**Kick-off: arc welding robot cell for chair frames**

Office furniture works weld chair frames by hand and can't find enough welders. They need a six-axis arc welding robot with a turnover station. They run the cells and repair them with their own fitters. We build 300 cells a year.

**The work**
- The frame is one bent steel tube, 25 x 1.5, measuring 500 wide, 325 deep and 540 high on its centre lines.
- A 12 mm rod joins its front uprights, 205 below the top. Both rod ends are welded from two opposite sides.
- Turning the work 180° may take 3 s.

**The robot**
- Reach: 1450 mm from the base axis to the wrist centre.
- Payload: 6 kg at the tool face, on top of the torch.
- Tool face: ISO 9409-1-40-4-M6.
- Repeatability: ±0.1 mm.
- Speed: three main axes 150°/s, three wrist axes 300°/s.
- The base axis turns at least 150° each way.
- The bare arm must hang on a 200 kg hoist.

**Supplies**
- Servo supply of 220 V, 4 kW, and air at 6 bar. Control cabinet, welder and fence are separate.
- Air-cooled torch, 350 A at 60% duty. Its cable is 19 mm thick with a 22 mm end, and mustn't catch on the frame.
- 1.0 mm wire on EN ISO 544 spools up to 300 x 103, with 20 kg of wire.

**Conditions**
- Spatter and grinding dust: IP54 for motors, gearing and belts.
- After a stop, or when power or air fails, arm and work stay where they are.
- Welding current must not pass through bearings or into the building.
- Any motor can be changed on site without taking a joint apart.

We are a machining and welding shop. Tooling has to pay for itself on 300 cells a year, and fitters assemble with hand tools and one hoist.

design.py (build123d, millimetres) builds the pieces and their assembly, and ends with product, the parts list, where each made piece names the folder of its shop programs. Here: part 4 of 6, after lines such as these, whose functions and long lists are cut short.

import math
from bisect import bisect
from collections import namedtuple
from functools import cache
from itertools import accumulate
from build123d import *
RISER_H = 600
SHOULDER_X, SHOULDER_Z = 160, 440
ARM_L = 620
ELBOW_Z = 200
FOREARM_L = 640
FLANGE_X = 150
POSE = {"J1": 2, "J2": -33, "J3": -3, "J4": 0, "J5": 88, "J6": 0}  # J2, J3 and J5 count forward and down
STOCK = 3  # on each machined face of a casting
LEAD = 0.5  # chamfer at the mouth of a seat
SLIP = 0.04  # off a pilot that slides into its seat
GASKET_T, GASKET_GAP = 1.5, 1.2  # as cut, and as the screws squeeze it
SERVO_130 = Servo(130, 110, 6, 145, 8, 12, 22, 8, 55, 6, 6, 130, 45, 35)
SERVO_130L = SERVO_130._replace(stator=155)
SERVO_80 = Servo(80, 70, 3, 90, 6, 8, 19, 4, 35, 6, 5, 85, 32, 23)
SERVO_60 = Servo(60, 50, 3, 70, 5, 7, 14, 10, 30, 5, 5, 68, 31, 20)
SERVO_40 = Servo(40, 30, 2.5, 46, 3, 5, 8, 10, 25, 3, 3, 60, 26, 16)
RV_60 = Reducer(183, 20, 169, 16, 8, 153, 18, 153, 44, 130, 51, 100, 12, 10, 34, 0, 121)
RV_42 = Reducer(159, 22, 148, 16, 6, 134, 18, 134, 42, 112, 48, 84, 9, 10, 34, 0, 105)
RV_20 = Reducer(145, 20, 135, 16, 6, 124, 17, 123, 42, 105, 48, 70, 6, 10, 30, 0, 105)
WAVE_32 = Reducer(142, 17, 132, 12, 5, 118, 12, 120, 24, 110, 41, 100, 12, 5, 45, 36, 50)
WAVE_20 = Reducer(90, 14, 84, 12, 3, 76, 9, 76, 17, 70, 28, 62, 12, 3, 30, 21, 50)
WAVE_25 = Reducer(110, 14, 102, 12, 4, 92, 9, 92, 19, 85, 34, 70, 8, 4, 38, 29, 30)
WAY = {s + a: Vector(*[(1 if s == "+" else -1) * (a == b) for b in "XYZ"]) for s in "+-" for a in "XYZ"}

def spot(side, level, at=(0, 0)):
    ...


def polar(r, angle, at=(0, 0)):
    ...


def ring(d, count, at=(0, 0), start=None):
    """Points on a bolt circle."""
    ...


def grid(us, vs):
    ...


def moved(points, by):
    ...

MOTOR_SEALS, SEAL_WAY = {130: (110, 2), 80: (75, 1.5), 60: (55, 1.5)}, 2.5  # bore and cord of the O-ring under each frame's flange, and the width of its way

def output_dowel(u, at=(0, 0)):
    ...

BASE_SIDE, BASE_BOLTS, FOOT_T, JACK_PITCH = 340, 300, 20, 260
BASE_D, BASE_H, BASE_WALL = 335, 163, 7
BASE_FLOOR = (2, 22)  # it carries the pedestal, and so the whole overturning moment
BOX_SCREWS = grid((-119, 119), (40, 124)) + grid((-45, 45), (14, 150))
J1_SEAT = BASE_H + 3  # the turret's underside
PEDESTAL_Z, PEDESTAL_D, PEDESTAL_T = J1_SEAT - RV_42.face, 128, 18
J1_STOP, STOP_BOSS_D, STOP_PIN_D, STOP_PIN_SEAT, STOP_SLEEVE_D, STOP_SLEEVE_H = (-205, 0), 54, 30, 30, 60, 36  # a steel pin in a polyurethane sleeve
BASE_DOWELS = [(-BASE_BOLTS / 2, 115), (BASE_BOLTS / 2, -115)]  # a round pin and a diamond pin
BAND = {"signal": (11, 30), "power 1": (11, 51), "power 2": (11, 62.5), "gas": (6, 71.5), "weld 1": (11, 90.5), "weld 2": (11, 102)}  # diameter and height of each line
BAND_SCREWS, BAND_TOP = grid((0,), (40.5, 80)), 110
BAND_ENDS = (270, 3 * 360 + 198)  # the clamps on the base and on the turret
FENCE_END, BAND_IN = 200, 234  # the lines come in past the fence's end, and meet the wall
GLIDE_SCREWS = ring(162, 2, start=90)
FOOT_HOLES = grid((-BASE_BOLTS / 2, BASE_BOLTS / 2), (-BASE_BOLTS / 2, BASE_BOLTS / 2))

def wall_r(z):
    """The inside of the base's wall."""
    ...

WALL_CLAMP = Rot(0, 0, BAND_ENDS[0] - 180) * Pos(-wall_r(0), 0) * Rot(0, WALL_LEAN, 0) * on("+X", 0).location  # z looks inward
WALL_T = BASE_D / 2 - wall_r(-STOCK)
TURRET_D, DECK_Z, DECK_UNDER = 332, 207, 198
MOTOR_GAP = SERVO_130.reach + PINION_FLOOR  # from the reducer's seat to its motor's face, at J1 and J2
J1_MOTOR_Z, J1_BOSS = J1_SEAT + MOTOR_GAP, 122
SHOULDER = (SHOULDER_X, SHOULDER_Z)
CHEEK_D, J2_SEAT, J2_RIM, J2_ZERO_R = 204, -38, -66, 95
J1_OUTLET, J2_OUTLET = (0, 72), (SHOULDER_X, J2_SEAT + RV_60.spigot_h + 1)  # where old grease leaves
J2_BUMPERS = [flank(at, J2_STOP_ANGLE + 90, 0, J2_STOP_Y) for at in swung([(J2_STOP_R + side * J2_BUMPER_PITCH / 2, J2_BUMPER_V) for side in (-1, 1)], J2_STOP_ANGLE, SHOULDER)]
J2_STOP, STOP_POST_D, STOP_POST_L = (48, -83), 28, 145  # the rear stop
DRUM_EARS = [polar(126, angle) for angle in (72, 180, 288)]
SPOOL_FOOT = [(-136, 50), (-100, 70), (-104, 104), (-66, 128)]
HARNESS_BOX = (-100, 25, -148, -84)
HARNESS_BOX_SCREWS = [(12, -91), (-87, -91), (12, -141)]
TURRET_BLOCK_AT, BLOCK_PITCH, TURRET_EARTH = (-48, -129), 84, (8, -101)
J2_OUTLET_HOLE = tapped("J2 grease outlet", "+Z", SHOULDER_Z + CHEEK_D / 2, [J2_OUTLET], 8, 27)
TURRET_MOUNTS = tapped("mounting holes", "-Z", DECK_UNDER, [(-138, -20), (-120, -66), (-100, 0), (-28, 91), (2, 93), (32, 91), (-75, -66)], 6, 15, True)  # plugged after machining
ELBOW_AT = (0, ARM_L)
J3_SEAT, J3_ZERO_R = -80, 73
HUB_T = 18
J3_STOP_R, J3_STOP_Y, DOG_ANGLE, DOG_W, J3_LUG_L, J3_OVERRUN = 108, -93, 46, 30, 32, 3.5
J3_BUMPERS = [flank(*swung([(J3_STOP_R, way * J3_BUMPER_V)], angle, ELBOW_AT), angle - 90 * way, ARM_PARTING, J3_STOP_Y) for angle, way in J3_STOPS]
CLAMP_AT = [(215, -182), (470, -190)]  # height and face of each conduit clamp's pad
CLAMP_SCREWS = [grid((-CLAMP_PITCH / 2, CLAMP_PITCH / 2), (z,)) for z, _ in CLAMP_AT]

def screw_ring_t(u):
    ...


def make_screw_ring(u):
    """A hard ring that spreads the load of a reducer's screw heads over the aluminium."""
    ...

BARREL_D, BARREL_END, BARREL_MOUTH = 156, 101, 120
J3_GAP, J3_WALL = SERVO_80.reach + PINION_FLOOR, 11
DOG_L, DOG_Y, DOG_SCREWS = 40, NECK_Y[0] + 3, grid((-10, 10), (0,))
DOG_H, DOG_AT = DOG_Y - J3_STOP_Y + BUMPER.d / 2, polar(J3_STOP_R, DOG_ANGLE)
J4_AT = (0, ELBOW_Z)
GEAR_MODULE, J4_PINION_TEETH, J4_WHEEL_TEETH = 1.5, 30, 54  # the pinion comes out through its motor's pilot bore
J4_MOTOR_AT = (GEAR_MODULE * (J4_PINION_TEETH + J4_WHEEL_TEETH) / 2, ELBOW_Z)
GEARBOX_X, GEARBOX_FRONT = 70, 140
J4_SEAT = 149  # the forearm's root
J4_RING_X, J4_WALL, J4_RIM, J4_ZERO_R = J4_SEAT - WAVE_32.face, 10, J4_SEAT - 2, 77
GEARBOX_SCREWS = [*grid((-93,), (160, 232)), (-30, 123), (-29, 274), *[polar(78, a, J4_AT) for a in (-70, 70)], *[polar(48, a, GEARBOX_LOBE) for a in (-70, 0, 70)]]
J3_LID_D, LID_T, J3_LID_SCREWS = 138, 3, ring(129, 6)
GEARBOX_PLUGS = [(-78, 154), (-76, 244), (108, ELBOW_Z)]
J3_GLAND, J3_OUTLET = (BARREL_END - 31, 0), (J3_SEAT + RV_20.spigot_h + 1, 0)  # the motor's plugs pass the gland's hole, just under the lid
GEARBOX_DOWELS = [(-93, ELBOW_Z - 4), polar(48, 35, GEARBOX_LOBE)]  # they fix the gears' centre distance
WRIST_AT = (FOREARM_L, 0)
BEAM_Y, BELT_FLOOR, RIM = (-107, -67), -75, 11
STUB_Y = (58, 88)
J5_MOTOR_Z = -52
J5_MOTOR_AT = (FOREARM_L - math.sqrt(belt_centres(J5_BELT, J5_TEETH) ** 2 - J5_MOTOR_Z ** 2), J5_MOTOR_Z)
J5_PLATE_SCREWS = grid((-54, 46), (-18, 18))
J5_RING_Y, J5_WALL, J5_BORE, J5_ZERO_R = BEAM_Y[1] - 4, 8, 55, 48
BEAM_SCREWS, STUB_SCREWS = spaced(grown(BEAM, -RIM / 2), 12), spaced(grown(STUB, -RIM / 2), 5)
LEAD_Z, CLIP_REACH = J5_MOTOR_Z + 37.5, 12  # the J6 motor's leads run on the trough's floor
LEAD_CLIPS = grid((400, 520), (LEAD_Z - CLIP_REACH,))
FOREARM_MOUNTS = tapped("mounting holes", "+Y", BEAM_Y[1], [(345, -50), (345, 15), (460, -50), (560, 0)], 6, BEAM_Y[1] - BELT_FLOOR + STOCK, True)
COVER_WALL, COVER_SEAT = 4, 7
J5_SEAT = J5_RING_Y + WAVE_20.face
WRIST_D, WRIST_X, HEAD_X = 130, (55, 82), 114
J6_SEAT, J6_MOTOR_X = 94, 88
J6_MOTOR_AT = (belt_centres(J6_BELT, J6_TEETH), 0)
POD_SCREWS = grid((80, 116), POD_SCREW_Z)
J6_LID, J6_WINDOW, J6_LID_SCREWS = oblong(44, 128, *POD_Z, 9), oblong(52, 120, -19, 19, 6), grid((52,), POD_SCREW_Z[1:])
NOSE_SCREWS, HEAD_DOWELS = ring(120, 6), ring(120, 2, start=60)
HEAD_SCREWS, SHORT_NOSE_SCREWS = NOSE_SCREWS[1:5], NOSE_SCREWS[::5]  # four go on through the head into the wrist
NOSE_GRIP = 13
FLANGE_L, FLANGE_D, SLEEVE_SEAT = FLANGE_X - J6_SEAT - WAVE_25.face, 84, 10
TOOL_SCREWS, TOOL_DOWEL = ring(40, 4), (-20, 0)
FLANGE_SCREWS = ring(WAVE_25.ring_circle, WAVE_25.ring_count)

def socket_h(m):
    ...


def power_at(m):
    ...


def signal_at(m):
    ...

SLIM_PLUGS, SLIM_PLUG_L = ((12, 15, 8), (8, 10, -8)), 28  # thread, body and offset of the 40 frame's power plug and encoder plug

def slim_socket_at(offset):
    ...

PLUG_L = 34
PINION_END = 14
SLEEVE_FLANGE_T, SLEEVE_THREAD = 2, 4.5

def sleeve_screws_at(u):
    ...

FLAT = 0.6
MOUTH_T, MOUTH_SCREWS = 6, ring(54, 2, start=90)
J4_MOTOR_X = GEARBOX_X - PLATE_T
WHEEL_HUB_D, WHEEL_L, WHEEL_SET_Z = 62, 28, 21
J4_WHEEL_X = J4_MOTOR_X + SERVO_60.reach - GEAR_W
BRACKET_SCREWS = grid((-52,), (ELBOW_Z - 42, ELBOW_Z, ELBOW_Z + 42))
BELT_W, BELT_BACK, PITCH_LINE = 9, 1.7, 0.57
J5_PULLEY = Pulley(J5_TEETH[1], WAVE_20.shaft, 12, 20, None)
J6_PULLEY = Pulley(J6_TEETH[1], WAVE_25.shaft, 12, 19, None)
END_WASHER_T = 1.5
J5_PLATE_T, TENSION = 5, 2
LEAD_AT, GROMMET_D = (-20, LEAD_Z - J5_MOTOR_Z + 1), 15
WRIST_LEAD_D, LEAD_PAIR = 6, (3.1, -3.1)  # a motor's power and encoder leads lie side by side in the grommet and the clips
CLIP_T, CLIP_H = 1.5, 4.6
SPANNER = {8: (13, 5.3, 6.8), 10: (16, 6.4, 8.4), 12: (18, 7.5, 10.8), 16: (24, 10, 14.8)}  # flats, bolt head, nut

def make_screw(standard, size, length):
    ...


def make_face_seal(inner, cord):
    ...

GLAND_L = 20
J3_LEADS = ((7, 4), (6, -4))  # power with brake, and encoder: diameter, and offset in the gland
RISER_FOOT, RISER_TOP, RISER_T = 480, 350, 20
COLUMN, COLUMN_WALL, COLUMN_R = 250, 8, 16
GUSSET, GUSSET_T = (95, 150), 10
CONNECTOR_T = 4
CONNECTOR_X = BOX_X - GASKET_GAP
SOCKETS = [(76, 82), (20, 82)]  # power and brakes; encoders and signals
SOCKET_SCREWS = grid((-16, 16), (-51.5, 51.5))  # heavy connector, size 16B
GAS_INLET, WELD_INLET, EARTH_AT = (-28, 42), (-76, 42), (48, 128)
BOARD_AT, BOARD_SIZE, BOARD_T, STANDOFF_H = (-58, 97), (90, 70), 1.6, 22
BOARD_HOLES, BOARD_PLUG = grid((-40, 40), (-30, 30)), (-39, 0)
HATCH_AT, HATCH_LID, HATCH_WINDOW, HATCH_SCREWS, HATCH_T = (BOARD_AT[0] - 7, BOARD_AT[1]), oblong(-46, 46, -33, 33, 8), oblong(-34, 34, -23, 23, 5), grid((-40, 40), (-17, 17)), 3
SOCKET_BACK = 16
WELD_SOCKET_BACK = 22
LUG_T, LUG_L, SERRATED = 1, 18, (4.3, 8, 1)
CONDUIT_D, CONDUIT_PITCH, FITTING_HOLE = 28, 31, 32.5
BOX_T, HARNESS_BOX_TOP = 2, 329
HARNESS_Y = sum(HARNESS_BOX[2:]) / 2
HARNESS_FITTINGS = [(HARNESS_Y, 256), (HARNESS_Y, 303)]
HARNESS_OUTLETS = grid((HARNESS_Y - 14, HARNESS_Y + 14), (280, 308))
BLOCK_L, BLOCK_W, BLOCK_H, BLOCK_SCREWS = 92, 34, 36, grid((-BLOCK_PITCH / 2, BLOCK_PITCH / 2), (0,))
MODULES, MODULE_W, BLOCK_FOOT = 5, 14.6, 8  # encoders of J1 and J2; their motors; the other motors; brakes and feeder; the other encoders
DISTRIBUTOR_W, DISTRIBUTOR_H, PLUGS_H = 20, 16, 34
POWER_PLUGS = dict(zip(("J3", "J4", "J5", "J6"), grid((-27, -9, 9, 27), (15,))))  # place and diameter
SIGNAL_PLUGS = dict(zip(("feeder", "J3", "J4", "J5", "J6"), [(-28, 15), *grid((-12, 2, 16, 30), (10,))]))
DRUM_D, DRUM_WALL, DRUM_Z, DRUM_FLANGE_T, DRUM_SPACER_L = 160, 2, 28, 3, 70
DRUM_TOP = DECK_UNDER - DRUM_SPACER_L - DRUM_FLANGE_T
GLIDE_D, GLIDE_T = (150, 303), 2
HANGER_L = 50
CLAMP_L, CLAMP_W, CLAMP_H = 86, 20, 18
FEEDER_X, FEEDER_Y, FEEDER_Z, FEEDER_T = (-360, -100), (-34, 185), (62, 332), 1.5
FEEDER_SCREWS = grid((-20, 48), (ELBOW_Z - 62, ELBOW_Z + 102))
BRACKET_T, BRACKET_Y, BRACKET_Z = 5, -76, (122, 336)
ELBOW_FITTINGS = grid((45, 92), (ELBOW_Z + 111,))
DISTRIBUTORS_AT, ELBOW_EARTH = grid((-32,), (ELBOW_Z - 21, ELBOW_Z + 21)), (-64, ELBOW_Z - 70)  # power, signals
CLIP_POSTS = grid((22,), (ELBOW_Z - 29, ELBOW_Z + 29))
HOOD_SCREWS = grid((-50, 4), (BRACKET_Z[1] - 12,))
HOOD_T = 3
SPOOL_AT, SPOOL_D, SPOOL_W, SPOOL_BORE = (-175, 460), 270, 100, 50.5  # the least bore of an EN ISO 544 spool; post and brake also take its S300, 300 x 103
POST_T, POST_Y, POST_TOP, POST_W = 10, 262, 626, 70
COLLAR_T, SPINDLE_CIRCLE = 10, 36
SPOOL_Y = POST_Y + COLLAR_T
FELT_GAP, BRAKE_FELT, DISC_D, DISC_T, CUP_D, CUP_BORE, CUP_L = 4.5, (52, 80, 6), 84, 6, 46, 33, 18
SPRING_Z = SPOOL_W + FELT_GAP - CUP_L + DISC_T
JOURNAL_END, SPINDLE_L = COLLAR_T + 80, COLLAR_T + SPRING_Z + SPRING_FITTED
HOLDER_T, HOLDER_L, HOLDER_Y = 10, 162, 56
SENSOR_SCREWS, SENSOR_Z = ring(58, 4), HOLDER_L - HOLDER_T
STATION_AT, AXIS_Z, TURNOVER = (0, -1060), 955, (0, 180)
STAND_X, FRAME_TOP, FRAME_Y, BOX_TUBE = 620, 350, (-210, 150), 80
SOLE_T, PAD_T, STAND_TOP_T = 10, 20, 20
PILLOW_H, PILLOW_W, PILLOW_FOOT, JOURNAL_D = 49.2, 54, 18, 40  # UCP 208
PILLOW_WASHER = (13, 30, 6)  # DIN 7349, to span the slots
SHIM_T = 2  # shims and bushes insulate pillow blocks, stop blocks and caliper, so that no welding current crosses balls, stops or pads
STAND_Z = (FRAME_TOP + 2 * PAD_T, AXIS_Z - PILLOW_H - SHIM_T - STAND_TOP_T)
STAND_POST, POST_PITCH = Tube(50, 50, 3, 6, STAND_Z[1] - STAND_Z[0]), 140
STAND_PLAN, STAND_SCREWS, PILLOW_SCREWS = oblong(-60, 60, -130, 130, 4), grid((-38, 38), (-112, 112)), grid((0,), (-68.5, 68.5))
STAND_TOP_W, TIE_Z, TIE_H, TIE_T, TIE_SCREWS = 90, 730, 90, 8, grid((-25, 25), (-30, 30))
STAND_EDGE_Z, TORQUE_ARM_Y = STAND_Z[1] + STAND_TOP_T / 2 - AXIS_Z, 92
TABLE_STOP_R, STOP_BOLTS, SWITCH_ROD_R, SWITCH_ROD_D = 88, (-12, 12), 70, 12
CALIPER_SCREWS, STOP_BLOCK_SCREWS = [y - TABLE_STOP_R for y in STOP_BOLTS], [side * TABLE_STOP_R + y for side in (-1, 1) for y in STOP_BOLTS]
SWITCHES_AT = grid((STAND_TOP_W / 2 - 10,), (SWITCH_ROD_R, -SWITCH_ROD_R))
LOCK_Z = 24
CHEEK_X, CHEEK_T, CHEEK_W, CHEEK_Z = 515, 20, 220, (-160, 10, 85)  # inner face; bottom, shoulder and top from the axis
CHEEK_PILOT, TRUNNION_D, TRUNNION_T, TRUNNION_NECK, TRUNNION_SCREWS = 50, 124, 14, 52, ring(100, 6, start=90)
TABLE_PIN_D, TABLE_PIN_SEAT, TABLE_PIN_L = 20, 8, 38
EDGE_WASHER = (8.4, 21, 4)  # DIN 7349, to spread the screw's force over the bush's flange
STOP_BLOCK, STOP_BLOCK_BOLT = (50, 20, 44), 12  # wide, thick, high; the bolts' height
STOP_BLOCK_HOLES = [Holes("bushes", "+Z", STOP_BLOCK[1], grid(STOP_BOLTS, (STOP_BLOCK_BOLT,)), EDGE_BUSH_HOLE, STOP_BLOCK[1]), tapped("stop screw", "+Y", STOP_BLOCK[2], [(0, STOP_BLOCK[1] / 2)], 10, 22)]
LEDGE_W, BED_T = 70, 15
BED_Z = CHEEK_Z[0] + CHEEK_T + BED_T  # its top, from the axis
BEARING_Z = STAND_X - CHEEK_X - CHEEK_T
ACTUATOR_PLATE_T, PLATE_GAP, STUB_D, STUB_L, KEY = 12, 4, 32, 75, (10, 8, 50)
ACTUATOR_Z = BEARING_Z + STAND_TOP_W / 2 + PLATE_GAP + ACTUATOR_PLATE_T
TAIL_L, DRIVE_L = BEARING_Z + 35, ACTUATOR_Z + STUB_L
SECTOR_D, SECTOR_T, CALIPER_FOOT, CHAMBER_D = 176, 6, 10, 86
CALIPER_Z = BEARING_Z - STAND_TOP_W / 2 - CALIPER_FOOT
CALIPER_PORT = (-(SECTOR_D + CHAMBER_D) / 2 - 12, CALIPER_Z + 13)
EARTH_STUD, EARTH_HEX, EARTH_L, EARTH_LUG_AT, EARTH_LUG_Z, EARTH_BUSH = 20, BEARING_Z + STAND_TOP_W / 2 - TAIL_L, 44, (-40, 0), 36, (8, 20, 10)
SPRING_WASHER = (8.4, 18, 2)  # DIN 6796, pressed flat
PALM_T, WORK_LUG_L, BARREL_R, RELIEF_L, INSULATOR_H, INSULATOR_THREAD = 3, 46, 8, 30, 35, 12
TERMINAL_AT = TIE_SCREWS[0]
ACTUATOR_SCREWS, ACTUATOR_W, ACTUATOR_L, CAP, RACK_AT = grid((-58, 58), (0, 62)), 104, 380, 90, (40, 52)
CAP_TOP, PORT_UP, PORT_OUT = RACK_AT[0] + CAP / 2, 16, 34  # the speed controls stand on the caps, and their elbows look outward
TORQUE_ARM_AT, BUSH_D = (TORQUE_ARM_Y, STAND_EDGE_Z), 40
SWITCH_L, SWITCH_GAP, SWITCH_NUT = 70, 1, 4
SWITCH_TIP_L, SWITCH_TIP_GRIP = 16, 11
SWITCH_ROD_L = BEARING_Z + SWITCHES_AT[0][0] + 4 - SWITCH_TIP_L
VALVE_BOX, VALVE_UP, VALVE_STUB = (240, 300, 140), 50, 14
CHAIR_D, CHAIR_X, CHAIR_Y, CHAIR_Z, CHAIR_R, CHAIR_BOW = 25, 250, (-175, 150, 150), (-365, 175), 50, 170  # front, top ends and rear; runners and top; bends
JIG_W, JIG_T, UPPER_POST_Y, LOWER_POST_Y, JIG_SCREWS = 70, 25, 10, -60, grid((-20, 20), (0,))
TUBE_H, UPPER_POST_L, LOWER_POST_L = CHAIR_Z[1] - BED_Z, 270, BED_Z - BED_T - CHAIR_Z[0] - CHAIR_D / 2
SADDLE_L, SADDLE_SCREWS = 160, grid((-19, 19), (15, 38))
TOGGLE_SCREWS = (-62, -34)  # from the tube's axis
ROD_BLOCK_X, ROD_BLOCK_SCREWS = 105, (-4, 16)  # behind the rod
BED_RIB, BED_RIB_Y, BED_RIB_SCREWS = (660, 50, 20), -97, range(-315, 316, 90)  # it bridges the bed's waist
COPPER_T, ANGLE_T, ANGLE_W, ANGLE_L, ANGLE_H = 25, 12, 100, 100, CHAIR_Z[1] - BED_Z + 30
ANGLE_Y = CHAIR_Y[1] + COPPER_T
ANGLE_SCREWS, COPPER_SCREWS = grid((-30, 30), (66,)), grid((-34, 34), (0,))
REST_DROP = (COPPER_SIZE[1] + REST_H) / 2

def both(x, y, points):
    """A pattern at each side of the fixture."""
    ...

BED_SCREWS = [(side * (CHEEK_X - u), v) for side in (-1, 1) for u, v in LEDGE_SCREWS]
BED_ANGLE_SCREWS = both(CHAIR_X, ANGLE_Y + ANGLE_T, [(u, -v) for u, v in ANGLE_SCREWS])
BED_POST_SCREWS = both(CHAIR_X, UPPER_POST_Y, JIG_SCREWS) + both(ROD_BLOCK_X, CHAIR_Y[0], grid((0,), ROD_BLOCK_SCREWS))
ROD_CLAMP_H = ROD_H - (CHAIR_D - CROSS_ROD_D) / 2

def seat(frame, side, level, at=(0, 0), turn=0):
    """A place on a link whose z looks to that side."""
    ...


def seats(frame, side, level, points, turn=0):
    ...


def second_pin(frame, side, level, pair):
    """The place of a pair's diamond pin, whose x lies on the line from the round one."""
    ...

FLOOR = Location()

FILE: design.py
BASE = Pos(0, 0, RISER_H) * Rot(0, 0, -90)
TURRET = BASE * Rot(0, 0, POSE["J1"])
ARM = TURRET * Pos(SHOULDER_X, 0, SHOULDER_Z) * Rot(0, POSE["J2"], 0)
ELBOW = ARM * Pos(0, 0, ARM_L) * Rot(0, POSE["J3"], 0)
FOREARM = ELBOW * Pos(0, 0, ELBOW_Z) * Rot(POSE["J4"], 0, 0)
WRIST = FOREARM * Pos(FOREARM_L, 0, 0) * Rot(0, POSE["J5"], 0)
HAND = WRIST * Rot(POSE["J6"], 0, 0)

J1_CASE, J1_OUTPUT = seat(TURRET, "-Z", J1_SEAT), seat(BASE, "-Z", J1_SEAT)
J2_CASE, J2_OUTPUT = seat(TURRET, "-Y", J2_SEAT, SHOULDER), seat(ARM, "-Y", J2_SEAT)
J3_CASE, J3_OUTPUT = seat(ELBOW, "-Y", J3_SEAT), seat(ARM, "-Y", J3_SEAT, ELBOW_AT)
J4_CASE, J4_RING = seat(FOREARM, "-X", J4_SEAT), seat(ELBOW, "-X", J4_SEAT, J4_AT)
J5_CASE, J5_RING = seat(WRIST, "-Y", J5_SEAT), seat(FOREARM, "-Y", J5_SEAT, WRIST_AT)
J6_CASE, J6_RING = seat(WRIST, "+X", J6_SEAT), seat(HAND, "+X", J6_SEAT)
J4_TIP, J5_TIP, J6_TIP = J4_SEAT - J4_WHEEL_X, 62, -29  # where each hollow input shaft ends
FLATS = Rot(0, 0, -90)  # turns a hollow shaft's flats under its set screws

J1_MOTOR = J1_CASE * Pos(0, 0, -MOTOR_GAP)
J2_MOTOR = J2_CASE * Pos(0, 0, -MOTOR_GAP) * Rot(0, 0, 90)
J3_MOTOR = J3_CASE * Pos(0, 0, -J3_GAP) * Rot(0, 0, -90)
J4_MOTOR = seat(ELBOW, "+X", J4_MOTOR_X, J4_MOTOR_AT, -90)
J4_ROTOR = J4_MOTOR * Rot(0, 0, 90 + 180 / J4_PINION_TEETH)
J5_MOTOR = seat(FOREARM, "-Y", BELT_FLOOR, J5_MOTOR_AT)
J6_MOTOR = seat(WRIST, "-X", J6_MOTOR_X, J6_MOTOR_AT, -90)
MOTORS = {"J1": (SERVO_130, J1_MOTOR), "J2": (SERVO_130L, J2_MOTOR), "J3": (SERVO_80, J3_MOTOR), "J4": (SERVO_60, J4_MOTOR), "J5": (SERVO_60, J5_MOTOR), "J6": (SERVO_40, J6_MOTOR)}


def motor_seal(axis):
    m, motor = MOTORS[axis]
    inner, cord = MOTOR_SEALS[m.face]
    return motor * Pos(0, 0, 0.4 * cord) * make_face_seal(inner, cord)


def shaft_end(motor, m):
    """Where the end washer bears on a motor's pinion or pulley."""
    return motor * Pos(0, 0, m.reach + LEAD)


OVER = Rot(180, 0, 0)
J4_WHEEL_AT = seat(ELBOW, "+X", J4_WHEEL_X, J4_AT)
J5_PULLEY_AT = seat(FOREARM, "+Y", J5_SEAT - J5_TIP, WRIST_AT)
J6_PULLEY_AT = J6_CASE * Pos(0, 0, J6_TIP)
J5_BELT_Y, J6_BELT_X = J5_SEAT - J5_TIP + 1.5 + BELT_W, J6_SEAT + J6_TIP + 1.5
J4_PLATE = seat(ELBOW, "+X", J4_MOTOR_X)
J4_SLEEVE_AT, J5_SLEEVE_AT = (case * Pos(0, 0, 3 - SLEEVE_FLANGE_T - u.spigot_h) for case, u in ((J4_CASE, WAVE_32), (J5_CASE, WAVE_20)))
BELT_COVER, MOTOR_COVER = seat(FOREARM, "-Y", BEAM_Y[0] - GASKET_GAP), seat(FOREARM, "+Y", STUB_Y[1] + GASKET_GAP)
J3_LID, J6_CAP, J6_LID_AT = seat(ELBOW, "+Y", BARREL_END + GASKET_GAP), seat(WRIST, "+X", J6_MOTOR_X + GASKET_GAP), seat(WRIST, "+X", WRIST_X[0] - GASKET_GAP - LID_T)
CLIPS = [*seats(FOREARM, "-Y", BELT_FLOOR - STOCK, LEAD_CLIPS), *[seat(ELBOW, "+Y", BRACKET_Y + BRACKET_T + HANGER_L, at, turn) for at, turn in zip(CLIP_POSTS, (180, 0))]]
HANGERS, DRUM_SPACERS = seats(ELBOW, "+Y", BRACKET_Y + BRACKET_T, CLIP_POSTS), seats(TURRET, "-Z", DECK_UNDER, DRUM_EARS)
DRUM = TURRET * Rot(0, 0, BAND_ENDS[1])
SAG = 0.15  # of a flat foot or head on the hollow side of wall or drum
BAND_WALLS = [BASE * WALL_CLAMP * Pos(0, 0, SAG), seat(DRUM, "+X", DRUM_D / 2)]
BELL_MOUTH = seat(ELBOW, "-X", J4_MOTOR_X, J4_AT)
OUTPUTS = [(J1_OUTPUT, RV_42), (J2_OUTPUT, RV_60), (J3_OUTPUT, RV_20)]
J1_STOP_AT, J2_STOP_AT = seat(BASE, "+Z", BASE_H, J1_STOP), seat(TURRET, "+Z", DECK_Z, J2_STOP)
WRIST_NOSE, TOOL_FLANGE, TORCH = seat(WRIST, "+X", HEAD_X), seat(HAND, "+X", J6_SEAT + WAVE_25.face, turn=-90), seat(HAND, "+X", FLANGE_X, turn=-90)
NECK = TORCH * Rot(0, 0, 180)
DOWELS = [TORCH * Pos(*TOOL_DOWEL, -1), seat(ELBOW, "+X", GEARBOX_X, GEARBOX_DOWELS[0]), seat(BASE, "+Z", 0, BASE_DOWELS[0]), seat(WRIST, "+X", WRIST_X[1], HEAD_DOWELS[0])]
DIAMOND_PIN = second_pin(BASE, "+Z", 0, BASE_DOWELS)
DIAMOND_DOWELS = [*[place * Pos(*output_dowel(u), u.face) * OVER for place, u in OUTPUTS], second_pin(ELBOW, "+X", GEARBOX_X, GEARBOX_DOWELS) * OVER, second_pin(WRIST, "+X", WRIST_X[1], HEAD_DOWELS)]
PANEL = seat(BASE, "-X", CONNECTOR_X, turn=180)
BOARD, HATCH = PANEL * Pos(*BOARD_AT, CONNECTOR_T - STANDOFF_H - BOARD_T) * Rot(0, 0, 180), PANEL * Pos(*HATCH_AT, CONNECTOR_T + GASKET_GAP)
EARTHS = [seat(PANEL, "-Z", 0, EARTH_AT, 90), seat(TURRET, "+Z", DECK_Z + BOX_T, TURRET_EARTH, -90), seat(ELBOW, "+Y", BRACKET_Y + BRACKET_T, ELBOW_EARTH, -90)]
LID_HALVES = [TURRET, TURRET * Pos(sum(HARNESS_BOX[:2]), 2 * HARNESS_Y) * Rot(0, 0, 180)]
PLUG_BLOCK, DISTRIBUTORS = seat(TURRET, "+Z", DECK_Z + BOX_T, TURRET_BLOCK_AT), seats(ELBOW, "+Y", BRACKET_Y + BRACKET_T, DISTRIBUTORS_AT)

SPOOL = seat(TURRET, "+Y", SPOOL_Y, SPOOL_AT)
BRAKE, BRAKE_SPRING, SPINDLE_END = (SPOOL * Pos(0, 0, z) for z in (SPOOL_W + FELT_GAP, SPRING_Z, SPINDLE_L - COLLAR_T))
GUSSETS = [Rot(0, 0, 90 * k) * seat(FLOOR, "-Y", GUSSET_T / 2, (COLUMN / 2, RISER_T)) for k in range(4)]
DOG = ELBOW * Plane(spot("+Y", DOG_Y, DOG_AT), x_dir=spot("+Y", 0, polar(1, DOG_ANGLE)), z_dir=WAY["-Y"]).location
BUMPERS = [J2_STOP_AT * Pos(0, 0, STOP_POST_L), *[ARM * place for place in J3_BUMPERS], *[TURRET * place for place in J2_BUMPERS]]
NIPPLES = [J1_OUTPUT * Pos(0, 0, RV_42.face + PEDESTAL_T), J2_OUTPUT * Pos(0, 0, RV_60.face + HUB_T), J3_OUTPUT * Pos(0, 0, RV_20.face + HUB_T)]
CLAMP_HALVES = [seat(ARM, "+Z", z - CLAMP_W / 2, (0, face - CLAMP_H), turn) for z, face in CLAMP_AT for turn in (0, 180)]
CONDUIT_FITTINGS = [*seats(TURRET, "+X", HARNESS_BOX[1], HARNESS_FITTINGS), *seats(ELBOW, "-Y", BRACKET_Y, ELBOW_FITTINGS)]
LOCK_NUTS = [*seats(TURRET, "-X", HARNESS_BOX[1] - BOX_T, HARNESS_FITTINGS), *seats(ELBOW, "+Y", BRACKET_Y + BRACKET_T, ELBOW_FITTINGS, 30)]
GLANDS, SPLIT_GLAND = seats(TURRET, "-X", HARNESS_BOX[0], HARNESS_OUTLETS), seat(ELBOW, "-X", 3 - BARREL_D / 2, J3_GLAND)
MOTOR_PLUGS = [seat(motor, "-X", -m.face / 2 - socket_h(m), (0, z)) for m, motor in (MOTORS["J1"], MOTORS["J2"]) for z in (power_at(m), signal_at(m))]
J6_PLUGS = [J6_MOTOR * Pos(*slim_socket_at(offset), z + SERVO_40.face / 8 + 1) for (_, _, offset), z in zip(SLIM_PLUGS, (power_at(SERVO_40), signal_at(SERVO_40)))]

STATION = Pos(*STATION_AT)
TABLE = STATION * Pos(0, 0, AXIS_Z)
ENDS = [STATION * Rot(0, 0, 180), STATION]  # the tail's and the head's x point outward
STANDS = [end * Pos(STAND_X, 0) for end in ENDS]
SOLES = [STATION * Pos(side * STAND_X, y) * Rot(0, 0, 90 - 90 * side) for side, y in grid((-1, 1), FRAME_Y)]
TIES = [seat(stand, "+X", STAND_POST.w / 2, (0, TIE_Z)) for stand in STANDS]
TRUNNIONS = [seat(end, "+X", CHEEK_X + CHEEK_T, (0, AXIS_Z)) for end in ENDS]
PILLOWS = [trunnion * Pos(0, 0, BEARING_Z) for trunnion in TRUNNIONS]
ACTUATOR = TRUNNIONS[1] * Pos(0, 0, ACTUATOR_Z)
TORQUE_ARM = ACTUATOR * Pos(0, 0, -ACTUATOR_PLATE_T)
TORQUE_BUSH = TORQUE_ARM * Pos(*TORQUE_ARM_AT, -PLATE_GAP)
END_SWITCHES = seats(STANDS[1], "+Z", AXIS_Z - SWITCH_ROD_D / 2 - SWITCH_GAP, SWITCHES_AT)
SWITCH_NUTS = [place for side, z in (("+Z", STAND_Z[1] + STAND_TOP_T), ("-Z", STAND_Z[1])) for place in seats(STANDS[1], side, z, SWITCHES_AT, 90)]
STOP_BLOCKS = seats(TRUNNIONS[1], "+Z", BEARING_Z - STAND_TOP_W / 2 - STOP_BLOCK[1], grid((TABLE_STOP_R, -TABLE_STOP_R), (STAND_EDGE_Z - STOP_BLOCK_BOLT,)))
STOP_NUTS = [seat(block, "+Y", STOP_BLOCK[2], (0, STOP_BLOCK[1] / 2)) for block in STOP_BLOCKS]
STOP_HEAD = STOP_BLOCK_BOLT - STAND_EDGE_Z - STOP_BLOCK[2] - (TABLE_PIN_D - SLIP) / 2 - SPANNER[10][1]  # from the block to under the stop screw's head
EDGE_SHIMS = [*[block * Pos(0, STOP_BLOCK_BOLT, STOP_BLOCK[1]) for block in STOP_BLOCKS], TRUNNIONS[0] * Pos(-TABLE_STOP_R, STAND_EDGE_Z, CALIPER_Z + CALIPER_FOOT)]
STOP_BUSHES = [place for block in STOP_BLOCKS for place in seats(block, "-Z", 0, STOP_BLOCK_HOLES[0].points)]
CALIPER_BUSHES = seats(TRUNNIONS[0], "-Z", CALIPER_Z, grid(CALIPER_SCREWS, (STAND_EDGE_Z,)))
EDGE_WASHERS = [bush * Pos(0, 0, SHIM_T) for bush in STOP_BUSHES + CALIPER_BUSHES]
EARTH_COUPLING = TRUNNIONS[0] * Pos(0, 0, TAIL_L)
EARTH_BUSH_AT = EARTH_COUPLING * Pos(0, STAND_EDGE_Z, EARTH_HEX)
VALVES = TIES[1] * Pos(0, 0, TIE_T)
TERMINAL = TIES[0] * Pos(*TERMINAL_AT, TIE_T)
WORK_LUGS = [EARTH_COUPLING * Pos(*EARTH_LUG_AT, EARTH_LUG_Z) * Rot(0, 0, -90), TERMINAL * Pos(0, 0, INSULATOR_H) * Rot(0, 0, 180)]
TUBE_CAPS = [seat(STATION, side, y, (x, FRAME_TOP - BOX_TUBE / 2)) for side, y in (("-Y", FRAME_Y[0] - BOX_TUBE / 2), ("+Y", FRAME_Y[1] + BOX_TUBE / 2)) for x in (-STAND_X, STAND_X)]
PILLOW_BUSHES = [place for stand in STANDS for place in seats(stand, "+Z", AXIS_Z - PILLOW_H + PILLOW_FOOT, PILLOW_SCREWS)]
PILLOW_WASHERS = [bush * Pos(0, 0, SHIM_T) for bush in PILLOW_BUSHES]
LEDGES = [end * Pos(CHEEK_X, 0, AXIS_Z + CHEEK_Z[0]) * Rot(0, 0, 180) for end in ENDS]
STACKS = [TABLE * Pos(side * (CHEEK_X + CHEEK_T / 2), 0) * Rot(0, 0, 90) for side in (-1, 1)]
UPPER_POSTS = [TABLE * Pos(side * CHAIR_X, UPPER_POST_Y, BED_Z) * Rot(0, 0, 90 - 90 * side) * Rot(90, 0, 0) for side in (-1, 1)]
LOWER_POSTS = [TABLE * Pos(side * CHAIR_X, LOWER_POST_Y, BED_Z - BED_T) * Rot(0, 0, 90 - 90 * side) * Rot(-90, 0, 0) for side in (-1, 1)]
SADDLES = [Pos(0, JIG_T) * post * Pos(0, TUBE_H - SADDLE_L) for post in UPPER_POSTS]
ROD_BLOCKS = [seat(TABLE, "+X", side * ROD_BLOCK_X, (CHAIR_Y[0], BED_Z)) for side in (-1, 1)]
TOGGLES = [post * Pos(0, high) for posts, high in ((SADDLES, SADDLE_L), (LOWER_POSTS, LOWER_POST_L + CHAIR_D / 2), (ROD_BLOCKS, ROD_CLAMP_H)) for post in posts]
ANGLES = [TABLE * Pos(side * CHAIR_X, ANGLE_Y + ANGLE_T, BED_Z) * Rot(0, 0, 180) for side in (-1, 1)]
MIDWAY = Pos(0, 0, -JIG_T / 2)

Screws = namedtuple("Screws", "body size length places standard", defaults=("ISO4762",))


def case_screws(body, u, case, length):
    return Screws(body, u.screw, length, seats(case, "+Z", u.flange, ring(u.circle, u.count)))


def ring_screws(body, u, place, grip, length):
    return Screws(body, u.ring_screw, length, seats(place, "+Z", u.face + grip, ring(u.ring_circle, u.ring_count)))


def screw_ring(u, place, wall):
    return place * Pos(0, 0, u.face + wall) * make_screw_ring(u)


def motor_screws(body, axis, length):
    m, motor = MOTORS[axis]
    return Screws(body, m.screw, length, seats(motor, "-Z", -m.flange, ring(m.circle, 4)))


def set_screws(body, u, hub, z, size, length):
    return Screws(body, size, length, [seat(hub, side, u.shaft / 2 - FLAT + length, (0, z)) for side in ("+X", "+Y")], "ISO4026")


def earth_screws(body, k, length):
    return Screws(body, 4, length, [EARTHS[k] * Pos(0, 0, LUG_T + SERRATED[2])])


def sleeve_screws(body, u, place):
    return Screws(body, 3, 6, seats(place, "-Z", 0, sleeve_screws_at(u)), "ISO7380")


# The reducers' screws are grade 12.9, and all others and the rods 8.8. All get threadlocker; plugs, and screws whose holes open into grease, get thread sealant.
SCREWS = {
    "Anchor bolt": Screws("base", 16, 40, seats(BASE, "+Z", FOOT_T + 3, FOOT_HOLES)),
    "Connector plate screw": Screws("base", 5, 12, seats(PANEL, "+Z", CONNECTOR_T, BOX_SCREWS)),
    "Socket screw": Screws("base", 4, 8, seats(PANEL, "+Z", CONNECTOR_T + 4, [p for at in SOCKETS for p in moved(SOCKET_SCREWS, at)])),
    "Base earth screw": earth_screws("base", 0, 6),
    "Turret earth screw": earth_screws("turret", 1, 12),
    "Elbow earth screw": earth_screws("elbow", 2, 6),
    "Board screw": Screws("base", 3, 10, seats(BOARD, "-Z", 0, BOARD_HOLES)),
    "Battery lid screw": Screws("base", 4, 8, seats(HATCH, "+Z", HATCH_T, HATCH_SCREWS)),
    "J1 output screw": ring_screws("base", RV_42, J1_OUTPUT, PEDESTAL_T, 35),
    "J1 case screw": case_screws("turret", RV_42, J1_CASE, 35),
    "J1 motor screw": motor_screws("turret", "J1", 25),
    "J1 pinion screw": Screws("J1 rotor", 6, 35, [J1_CASE * Pos(0, 0, PINION_END)]),
    "J2 output screw": ring_screws("lower arm", RV_60, J2_OUTPUT, HUB_T + screw_ring_t(RV_60), 40),
    "J2 case screw": case_screws("turret", RV_60, J2_CASE, 35),
    "J2 motor screw": motor_screws("turret", "J2", 25),
    "J2 pinion screw": Screws("J2 rotor", 6, 35, [J2_CASE * Pos(0, 0, PINION_END)]),
    "Turret grease plug": Screws("turret", 8, 8, [seat(TURRET, "+Z", DECK_Z + 3, J1_OUTLET), seat(TURRET, "+Z", J2_OUTLET_HOLE.level - 1, J2_OUTLET)], "ISO4026"),
    "Turret plug": Screws("turret", 6, 8, seats(TURRET, "+Z", DECK_Z + 2, TURRET_MOUNTS.points), "ISO4026"),
    "Glide ring screw": Screws("base", 4, 8, seats(BASE, "+Z", BASE_FLOOR[1] + GLIDE_T, GLIDE_SCREWS), "ISO7380"),
    "Wall clamp screw": Screws("base", 5, 20, seats(BASE * WALL_CLAMP, "-Z", -WALL_T, BAND_SCREWS), "ISO7380"),
    "Drum clamp screw": Screws("turret", 5, 16, seats(BAND_WALLS[1], "-Z", -DRUM_WALL - SAG, BAND_SCREWS), "ISO7380"),
    "Drum screw": Screws("turret", 5, 12, seats(TURRET, "-Z", DRUM_TOP, DRUM_EARS), "ISO7380"),
    "J3 output screw": ring_screws("lower arm", RV_20, J3_OUTPUT, HUB_T + screw_ring_t(RV_20), 40),
    "J3 case screw": case_screws("elbow", RV_20, J3_CASE, 35),
    "J3 motor screw": motor_screws("elbow", "J3", 20),
    "J3 pinion screw": Screws("J3 rotor", 5, 30, [J3_CASE * Pos(0, 0, PINION_END)]),
    "J3 lid screw": Screws("elbow", 4, 10, seats(ELBOW, "+Y", BARREL_END + GASKET_GAP + LID_T, J3_LID_SCREWS), "ISO7380"),
    "Dog screw": Screws("elbow", 6, 40, seats(DOG, "+Z", DOG_H - 7, DOG_SCREWS)),
    "J3 grease plug": Screws("elbow", 6, 6, [seat(ELBOW, "-X", 2 - BARREL_D / 2, J3_OUTLET)], "ISO4026"),
    "J4 ring screw": ring_screws("elbow", WAVE_32, J4_RING, J4_WALL + screw_ring_t(WAVE_32), 20),
    "J4 case screw": case_screws("forearm", WAVE_32, J4_CASE, 30),
    "J4 motor screw": motor_screws("elbow", "J4", 16),
    "J4 pinion screw": Screws("J4 rotor", 5, 12, [shaft_end(J4_MOTOR, SERVO_60) * Pos(0, 0, END_WASHER_T)]),
    "J4 set screw": set_screws("J4 input", WAVE_32, J4_WHEEL_AT, WHEEL_SET_Z, 5, 8),
    "J4 plate screw": Screws("elbow", 5, 20, seats(J4_PLATE, "-Z", 0, GEARBOX_SCREWS)),
    "J4 sleeve screw": sleeve_screws("forearm", WAVE_32, J4_SLEEVE_AT),
    "Bell mouth screw": Screws("elbow", 3, 12, seats(BELL_MOUTH, "+Z", MOUTH_T, MOUTH_SCREWS), "ISO7380"),
    "J4 grease plug": Screws("elbow", 8, 8, seats(ELBOW, "+X", GEARBOX_FRONT - 2, GEARBOX_PLUGS), "ISO4026"),
    "Forearm plug": Screws("forearm", 6, 6, seats(FOREARM, "+Y", BEAM_Y[1] - 1.5, FOREARM_MOUNTS.points), "ISO4026"),
    "J5 ring screw": ring_screws("forearm", WAVE_20, J5_RING, J5_WALL + screw_ring_t(WAVE_20), 16),
    "J5 case screw": case_screws("wrist", WAVE_20, J5_CASE, 20),
    "J5 motor screw": motor_screws("forearm", "J5", 12),
    "J5 pulley screw": Screws("J5 rotor", 5, 12, [shaft_end(J5_MOTOR, SERVO_60) * Pos(0, 0, END_WASHER_T)]),
    "J5 set screw": set_screws("J5 input", WAVE_20, J5_PULLEY_AT, (J5_PULLEY.width + J5_PULLEY.length) / 2, 4, 10),
    "J5 plate screw": Screws("forearm", 5, 12, seats(J5_MOTOR, "+Z", J5_PLATE_T, J5_PLATE_SCREWS)),
    "J5 sleeve screw": sleeve_screws("wrist", WAVE_20, J5_SLEEVE_AT),
    "Lead clip screw": Screws("forearm", 4, 6, [clip * Pos(0, 0, CLIP_T) for clip in CLIPS[:2]], "ISO7380"),
    "Elbow clip screw": Screws("elbow", 4, 8, [clip * Pos(0, 0, CLIP_T) for clip in CLIPS[2:]], "ISO7380"),
    "Belt cover screw": Screws("forearm", 4, 16, seats(BELT_COVER, "+Z", COVER_SEAT, BEAM_SCREWS)),
    "Motor cover screw": Screws("forearm", 4, 16, seats(FOREARM, "+Y", STUB_Y[1] + GASKET_GAP + COVER_SEAT, STUB_SCREWS)),
    "J6 case screw": case_screws("wrist", WAVE_25, J6_CASE, 25),
    "J6 motor screw": motor_screws("wrist", "J6", 16),
    "J6 pulley screw": Screws("J6 rotor", 3, 10, [shaft_end(J6_MOTOR, SERVO_40) * Pos(0, 0, END_WASHER_T)]),
    "J6 set screw": set_screws("J6 input", WAVE_25, J6_PULLEY_AT, (J6_PULLEY.width + J6_PULLEY.length) / 2, 4, 8),
    "J6 cap screw": Screws("wrist", 4, 50, seats(J6_LID_AT, "-Z", 0, POD_SCREWS)),
    "J6 lid screw": Screws("wrist", 4, 10, seats(J6_LID_AT, "-Z", 0, J6_LID_SCREWS)),
    "Nose screw": Screws("wrist", 4, 25, seats(WRIST_NOSE, "+Z", NOSE_GRIP, SHORT_NOSE_SCREWS)),
    "Head screw": Screws("wrist", 4, 55, seats(WRIST_NOSE, "+Z", NOSE_GRIP, HEAD_SCREWS)),
    "Flange screw": Screws("flange", 4, 20, seats(TOOL_FLANGE, "+Z", FLANGE_L - 10, FLANGE_SCREWS)),
    "Torch bracket screw": Screws("flange", 6, 20, seats(TORCH, "+Z", HOLDER_T, TOOL_SCREWS)),
    "Shock sensor screw": Screws("flange", 4, 20, seats(TORCH, "+Z", HOLDER_L, SENSOR_SCREWS)),
    "Harness box screw": Screws("turret", 5, 10, seats(TURRET, "+Z", DECK_Z + BOX_T, HARNESS_BOX_SCREWS[:1])),
    "Harness lid screw": Screws("turret", 5, 10, seats(TURRET, "+Z", HARNESS_BOX_TOP + BOX_T, HARNESS_BOX_SCREWS[1:]), "ISO7380"),
    "Turret block screw": Screws("turret", 4, 16, seats(PLUG_BLOCK, "+Z", BLOCK_FOOT, BLOCK_SCREWS)),
    "Elbow block screw": Screws("elbow", 4, 8, [place for box in DISTRIBUTORS for place in seats(box, "+Z", 3, BLOCK_SCREWS)]),
    "Clamp screw": Screws("lower arm", 5, 45, [place for (_, face), ends in zip(CLAMP_AT, CLAMP_SCREWS) for place in seats(ARM, "-Y", face - 2 * CLAMP_H, ends)]),
    "Feeder bracket screw": Screws("elbow", 8, 16, seats(ELBOW, "-X", J4_MOTOR_X - BRACKET_T, BRACKET_SCREWS)),
    "Feeder screw": Screws("elbow", 8, 16, seats(ELBOW, "+X", FEEDER_X[1] + BRACKET_T, FEEDER_SCREWS)),
    "Hood screw": Screws("elbow", 4, 8, seats(ELBOW, "-Y", BRACKET_Y - HOOD_T, HOOD_SCREWS), "ISO7380"),
    "Spool post screw": Screws("turret", 8, 20, seats(TURRET, "+Z", DECK_Z + POST_T, SPOOL_FOOT)),
    "Spindle screw": Screws("turret", 8, 25, seats(TURRET, "-Y", POST_Y - POST_T, ring(SPINDLE_CIRCLE, 3, SPOOL_AT, -90))),
    "Stand screw": Screws("base", 12, 35, [place for stand in STANDS for place in seats(stand, "+Z", STAND_Z[0], STAND_SCREWS)]),
    "Pillow block screw": Screws("base", 12, 45, [washer * Pos(0, 0, PILLOW_WASHER[2]) for washer in PILLOW_WASHERS]),
    "Bearing set screw": Screws("table", 6, 8, [seat(pillow, "+Y", JOURNAL_D / 2 + 7.99, (0, LOCK_Z)) for pillow in PILLOWS], "ISO4026"),
    "Actuator screw": Screws("base", 8, 25, seats(ACTUATOR, "-Z", -ACTUATOR_PLATE_T, ACTUATOR_SCREWS)),
    "Actuator end screw": Screws("table", 10, 35, [ACTUATOR * Pos(0, 0, STUB_L + 15)]),
    "Torque arm screw": Screws("base", 10, 40, [ACTUATOR * Pos(*TORQUE_ARM_AT, PLATE_GAP)]),
    "Stop block screw": Screws("base", 8, 40, [bush * Pos(0, 0, SHIM_T + EDGE_WASHER[2]) for bush in STOP_BUSHES]),
    "Stop screw": Screws("base", 10, 30, [nut * Pos(0, 0, STOP_HEAD) for nut in STOP_NUTS], "ISO4017"),
    "Stop pin screw": Screws("table", 10, 30, [seat(TRUNNIONS[1], "-Z", -CHEEK_T, (TABLE_STOP_R, 0))]),
    "Switch rod screw": Screws("table", 6, 35, [seat(TRUNNIONS[1], "-Z", -CHEEK_T, (SWITCH_ROD_R, 0))]),
    "Switch tip screw": Screws("table", 4, 20, [TRUNNIONS[1] * Pos(SWITCH_ROD_R, 0, SWITCH_ROD_L + SWITCH_TIP_GRIP)]),
    "Caliper screw": Screws("base", 8, 30, [bush * Pos(0, 0, SHIM_T + EDGE_WASHER[2]) for bush in CALIPER_BUSHES]),
    "Valve box screw": Screws("base", 8, 16, seats(TIES[1], "-Z", 0, TIE_SCREWS)),
    "Insulator screw": Screws("base", 8, 16, seats(TIES[0], "-Z", 0, [TERMINAL_AT])),
    "Work lug screw": Screws("base", 8, 16, [place * Pos(0, 0, PALM_T + SPRING_WASHER[2]) for place in WORK_LUGS]),
    "Earth bush screw": Screws("base", 8, 30, [EARTH_BUSH_AT * Pos(0, 0, EARTH_BUSH[2] + 4)]),
    "Tail trunnion screw": Screws("table", 8, 35, seats(TRUNNIONS[0], "+Z", TRUNNION_T + SECTOR_T, TRUNNION_SCREWS)),
    "Drive trunnion screw": Screws("table", 8, 30, seats(TRUNNIONS[1], "+Z", TRUNNION_T, TRUNNION_SCREWS)),
    "Bed screw": Screws("table", 10, 30, seats(TABLE, "+Z", BED_Z, BED_SCREWS)),
    "Bed rib screw": Screws("table", 8, 30, seats(TABLE, "+Z", BED_Z, grid(BED_RIB_SCREWS, (BED_RIB_Y,)))),
    "Upper post screw": Screws("table", 8, 30, seats(TABLE, "-Z", BED_Z - BED_T, BED_POST_SCREWS)),
    "Saddle screw": Screws("table", 8, 45, seats(TABLE, "-Y", UPPER_POST_Y - JIG_T / 2, both(CHAIR_X, CHAIR_Z[1] - SADDLE_L, SADDLE_SCREWS))),
    "Lower post screw": Screws("table", 8, 30, seats(TABLE, "+Z", BED_Z, both(CHAIR_X, LOWER_POST_Y, JIG_SCREWS))),

    "Angle screw": Screws("table", 8, 25, seats(TABLE, "+Z", BED_Z + ANGLE_T, BED_ANGLE_SCREWS)),
    "Copper block screw": Screws("table", 8, 30, seats(TABLE, "+Y", ANGLE_Y + ANGLE_T, both(CHAIR_X, CHAIR_Z[1], COPPER_SCREWS) + both(CHAIR_X, CHAIR_Z[1] - REST_DROP, COPPER_SCREWS))),
    "Toggle clamp screw": Screws("table", 6, 12, [place for toggle in TOGGLES for place in seats(toggle, "+X", JIG_W / 2 + 4, grid(TOGGLE_SCREWS, (0,)))]),
}


def screws(name):
    s = SCREWS[name]
    return [place * make_screw(s.standard, s.size, s.length) for place in s.places]


# ---------------------------------------------------------------- cables
FRAMES = {"base": BASE, "turret": TURRET, "lower arm": ARM, "elbow": ELBOW, "forearm": FOREARM, "wrist": WRIST, "flange": HAND, "station": STATION, "table": TABLE}


def xyz(vector):
    return [round(c, 4) for c in vector]


def point(frame, *at):
    return (frame * Pos(*at)).position


def way(frame, side="+Z"):
    return point(frame, *WAY[side]) - frame.position


def cable(d, finish, *runs):
    """A cable along a polygon whose corners are rounded as widely as its sides allow; a run is a body and points in its frame."""
    bodies, corners = zip(*[(name.replace("station", "base"), point(FRAMES[name], *at)) for name, *points in runs for at in points])
    sides = [b - a for a, b in zip(corners, corners[1:])]
    turns = [0, *(math.tan(math.radians(a.get_angle(b)) / 2) for a, b in zip(sides, sides[1:])), 0]
    radii = [side.length / max(a + b, 1e-6) for side, a, b in zip(sides, turns, turns[1:])]
    stops = [(bodies[0], corners[0], sides[0])]
    for k in range(1, len(sides)):
        back = turns[k] * min(radii[k - 1:k + 1]) if turns[k] > 1e-3 else 0
        stops += [(bodies[k], corners[k] + side.normalized() * (sign * back), side) for sign, side in zip((-1, 1), sides[k - 1:k + 1])]
    stops.append((bodies[-1], corners[-1], sides[-1]))
    kept = [a for a, b in zip(stops, stops[1:]) if (b[1] - a[1]).length > 1] + stops[-1:]
    return {"d": d, "finish": finish, "through": [[name, xyz(at), xyz(along.normalized())] for name, at, along in kept]}


def j1_band(line, finish, tail, lead, rise, *head):
    """A line from the connector plate through the wall's clamp, round the spiral and through the drum's clamp. It joins the wall's tangent at the angle lead, and leaves the band upward at the angle rise.
    Between the clamps the lines lie in the pockets of one flat wear sleeve."""
    (d, z), (start, end), count = BAND[line], BAND_ENDS, 24
    outer, inner, step = wall_r(z) - d / 2, DRUM_D / 2 + d / 2, (end + POSE["J1"] - start) / count

    def corner(r, angle, half):
        return *polar(r / math.cos(math.radians(half)), angle), z

    spiral = [corner(outer + (inner - outer) * k / (count - 1), start + (k + 0.5) * step - POSE["J1"] * (2 * k >= count), step / 2) for k in range(count)]
    half = max(rise - end % 360 - 28, 0) / 2
    on_drum = [corner(inner, end + half, half)] * (half > 0)
    on_wall = [corner(outer, lead, BAND_IN - lead), corner(outer, (BAND_IN + start) / 2, (start - BAND_IN) / 2)]
    return cable(d, finish, ("base", *tail, *on_wall, *spiral[:count // 2]), ("turret", *spiral[count // 2:], *on_drum, corner(inner, rise, rise - end - 2 * half), *head))


def conduit(x, z, elbow_x):
    """From the harness box under the shoulder, up the arm through both clamps, and over to the elbow."""
    clamped = [(x, face - CLAMP_H, at + side * (CLAMP_W / 2 + 2)) for at, face in CLAMP_AT for side in (-1, 1)]
    swing = HARNESS_FITTINGS[1][1] - z
    return cable(CONDUIT_D, "black plastic", ("turret", (HARNESS_BOX[1] + 4, HARNESS_Y, z), (HARNESS_BOX[1] + 22, HARNESS_Y, z), (85, HARNESS_Y, z), (275 + 2 * swing, -185, z)),
                 ("lower arm", (x, clamped[0][1], 120), *clamped, (x, clamped[-1][1], 570)),
                 ("elbow", (elbow_x - 75, -320, 285), (elbow_x, -160, ELBOW_FITTINGS[0][1]), (elbow_x, BRACKET_Y - 22, ELBOW_FITTINGS[0][1]), (elbow_x, BRACKET_Y - 4, ELBOW_FITTINGS[0][1])))


def motor_lead(d, plug, outlet, *corners):
    """From the turret's plug block through a gland."""
    return cable(d, BLACK, ("turret", (*plug, BLOCK_TOP), (-56, *outlet), (HARNESS_BOX[0] + 8, *outlet), (HARNESS_BOX[0] - GLAND_L, *outlet), *corners))


def from_plug(row, name, *corners):
    """From a plug of the power (0) or the signal (1) distributor."""
    x, z = DISTRIBUTORS_AT[row]
    return "elbow", (x + (POWER_PLUGS, SIGNAL_PLUGS)[row][name][0], BRACKET_Y + BRACKET_T + PLUGS_H, z), *corners


def through_j4(row, name, *corners):
    """From its plug through a clip and the J4 sleeve, beside the torch cable, into a slack loop in the forearm's root."""
    _, plug = from_plug(row, name)
    up, outer = 2 * row - 1, name == "J5"
    y, z = polar(12.3, 180 - up * (56 if outer else 19))
    clip = (BRACKET_Y + BRACKET_T + HANGER_L + CLIP_H, CLIP_POSTS[row][1] - up * (CLIP_REACH + LEAD_PAIR[outer]))
    return (("elbow", plug, (plug[0], *clip), (CLIP_POSTS[row][0] + 3, *clip), (34, *clip), (J4_MOTOR_X - 8, y, ELBOW_Z + z), (J4_MOTOR_X + 10, y, ELBOW_Z + z)),
            ("forearm", (J4_SEAT, y, z), (corners[0], y, z), *corners[1:]))


def j6_lead(row, root, wrist):
    """It crosses the J5 belt's plane inside its loop, so that the belt comes off with the leads in place."""
    side = LEAD_PAIR[1 - row]
    grommet, z = J5_MOTOR_Z + LEAD_AT[1] + side, LEAD_Z + side
    trough = [(LEAD_X, root[-1], grommet), (LEAD_X, BELT_FLOOR - 4, grommet), (LEAD_X, -106, grommet), (278, LEAD_Y - 10, z), (350, LEAD_Y, z), (560, LEAD_Y, z), (592, LEAD_Y, side - 8), (592, -123, side - 4),
              (FOREARM_L, -123, side), (FOREARM_L, J5_SEAT - J5_TIP + 8, 1.5 * side)]
    return cable(WRIST_LEAD_D, BLACK, *through_j4(row, "J6", *root[:-1], *trough), ("wrist", *wrist))


def sleeved(line, d, start, end):
    """A cable with a sleeve over one stretch of it."""
    return line, line | {"d": d, "finish": BLACK, "through": line["through"][start:end]}


PLUG_END = SERVO_130.face / 2 + socket_h(SERVO_130) + PLUG_L
BIG_SOCKETS = (-power_at(SERVO_130), -signal_at(SERVO_130))  # behind the motor's face
LONG_SOCKETS = (-power_at(SERVO_130L), -signal_at(SERVO_130L))
SMALL_SOCKETS, J3_OUTLETS = ((-power_at(m), -signal_at(m)) for m in (SERVO_60, SERVO_80))
J3_LEAD_Y = [J3_GLAND[0] - offset for _, offset in J3_LEADS]
PANEL_X = CONNECTOR_X - CONNECTOR_T
J6_ENDS = [tuple(point(WRIST.inverse() * plug, 0, 0, SLIM_PLUG_L)) for plug in J6_PLUGS]
PORT_X, PORT_Z = CHEEK_X + CHEEK_T + ACTUATOR_Z + RACK_AT[1], AXIS_Z + CAP_TOP + PORT_UP
BOARD_LEAD_Y = BOARD_PLUG[0] - BOARD_AT[0]
LEAD_X, LEAD_Y = J5_MOTOR_AT[0] + LEAD_AT[0], BELT_FLOOR - STOCK - CLIP_H
BLOCK_UNDER, BLOCK_TOP, EARTH_Y = DECK_Z + BOX_T + BLOCK_FOOT - 3, DECK_Z + BOX_T + BLOCK_H, BRACKET_Y + BRACKET_T + 2.5
TRUNK_Y, TRUNK_ENDS = BRACKET_Y + BRACKET_T + 9, [z + math.copysign(DISTRIBUTOR_W / 2, z - ELBOW_Z) for _, z in DISTRIBUTORS_AT]
BOX_END, (WELD_Z, TRUNK_Z), (TRUNK_X, WELD_X) = HARNESS_BOX[1] + 4, (z for _, z in HARNESS_FITTINGS), (x for x, _ in ELBOW_FITTINGS)
FITTING_END, FITTING_Z = BRACKET_Y - 4, ELBOW_FITTINGS[0][1]
VALVE_X, VALVE_Y, VALVE_TOP = STAND_X + STAND_POST.w / 2 + TIE_T, VALVE_BOX[0] / 2 + VALVE_STUB, TIE_Z + VALVE_UP + VALVE_STUB
TAIL_X, TERMINAL_X = -(CHEEK_X + CHEEK_T + TAIL_L + EARTH_LUG_Z + BARREL_R), -(VALVE_X + INSULATOR_H + BARREL_R)
SWITCH_Z, CALIPER_X = END_SWITCHES[0].position.Z - SWITCH_L - 6, -(CHEEK_X + CHEEK_T + CALIPER_PORT[1])
BLACK, BLUE, GREEN = "black rubber", "blue plastic", "green and yellow plastic"
CABLES = [
    j1_band("signal", BLACK, [(PANEL_X + SOCKET_BACK, -SOCKETS[1][0], 52), (-196, -SOCKETS[1][0], 52)], 200, 265, (-13, -88, 148), (-23, -125, 182), (-23, -125, BLOCK_UNDER)),
    j1_band("power 1", BLACK, [(PANEL_X + SOCKET_BACK, -SOCKETS[0][0], 66), (-210, -SOCKETS[0][0], 66)], 202, 256.5, (-25, -86, 148), (-35, -125, 182), (-35, -125, BLOCK_UNDER)),
    j1_band("power 2", BLACK, [(PANEL_X + SOCKET_BACK, -SOCKETS[0][0], 78), (-210, -SOCKETS[0][0], 78)], 202, 248, (-37, -83, 148), (-47, -125, 182), (-47, -125, BLOCK_UNDER)),
    j1_band("gas", BLUE, [(PANEL_X + 5, -GAS_INLET[0], GAS_INLET[1]), (-178, -GAS_INLET[0], GAS_INLET[1]), (-178, -20, 76)], 201, 241,
            (-43, -75, 148), (-47, -98, 186), (-47, -97, WELD_Z), (-14, -97, WELD_Z), (8, HARNESS_Y + 7.5, WELD_Z), (BOX_END, HARNESS_Y + 7.5, WELD_Z)),
    *[j1_band(line, BLACK, [(PANEL_X + WELD_SOCKET_BACK, -WELD_INLET[0], WELD_INLET[1] + up), (-176 - 0.6 * up, -WELD_INLET[0], WELD_INLET[1] + up), (-187 - 0.6 * up, 0, 94 + 1.2 * up)], 199, rise,
              (x, -106, 178), (x, -106, WELD_Z + up), (-14, -106, WELD_Z + up), (8, HARNESS_Y - 1, WELD_Z + up), (BOX_END, HARNESS_Y - 1, WELD_Z + up))
      for line, up, rise, x in (("weld 1", -5.5, 234, -57), ("weld 2", 5.5, 226, -69))],
    *[cable(2, colour, ("base", (PANEL_X + STANDOFF_H - 7, BOARD_LEAD_Y, BOARD_AT[1] + pin), (CONNECTOR_X + 3, BOARD_LEAD_Y, BOARD_AT[1] + pin), (CONNECTOR_X + 3, 6, BOARD_AT[1] + pin), (-212, 6, BOARD_AT[1] + pin),
                        (-212, -14, 110 + pin), (PANEL_X + SOCKET_BACK, -14, 110 + pin))) for colour, pin in (("red plastic", -1.25), ("black plastic", 1.25))],
    cable(3.5, GREEN, ("base", (PANEL_X + SOCKET_BACK, -68, 116), (-208, -68, 116), (-208, -EARTH_AT[0], 92), (CONNECTOR_X + 2.5, -EARTH_AT[0], 92), (CONNECTOR_X + 2.5, -EARTH_AT[0], EARTH_AT[1] - LUG_L))),
    cable(3.5, GREEN, ("turret", (TURRET_BLOCK_AT[0] + MODULES * MODULE_W / 2, -134, 236), (3, -134, 236), (5, -133, DECK_Z + BOX_T + 2.5), (TURRET_EARTH[0], TURRET_EARTH[1] - LUG_L, DECK_Z + BOX_T + 2.5))),
    cable(3.5, GREEN, ("elbow", (ELBOW_EARTH[0], EARTH_Y + 3, TRUNK_ENDS[0]), (ELBOW_EARTH[0], EARTH_Y, ELBOW_EARTH[1] + LUG_L))),
    *[motor_lead(d, plug, outlet, (-175, *outlet), (-175, 0, J1_MOTOR_Z + z), (-PLUG_END, 0, J1_MOTOR_Z + z)) for d, plug, outlet, z in zip((9, 7), ((-58, -129), (-71, -142)), HARNESS_OUTLETS[1::2][::-1], BIG_SOCKETS)],
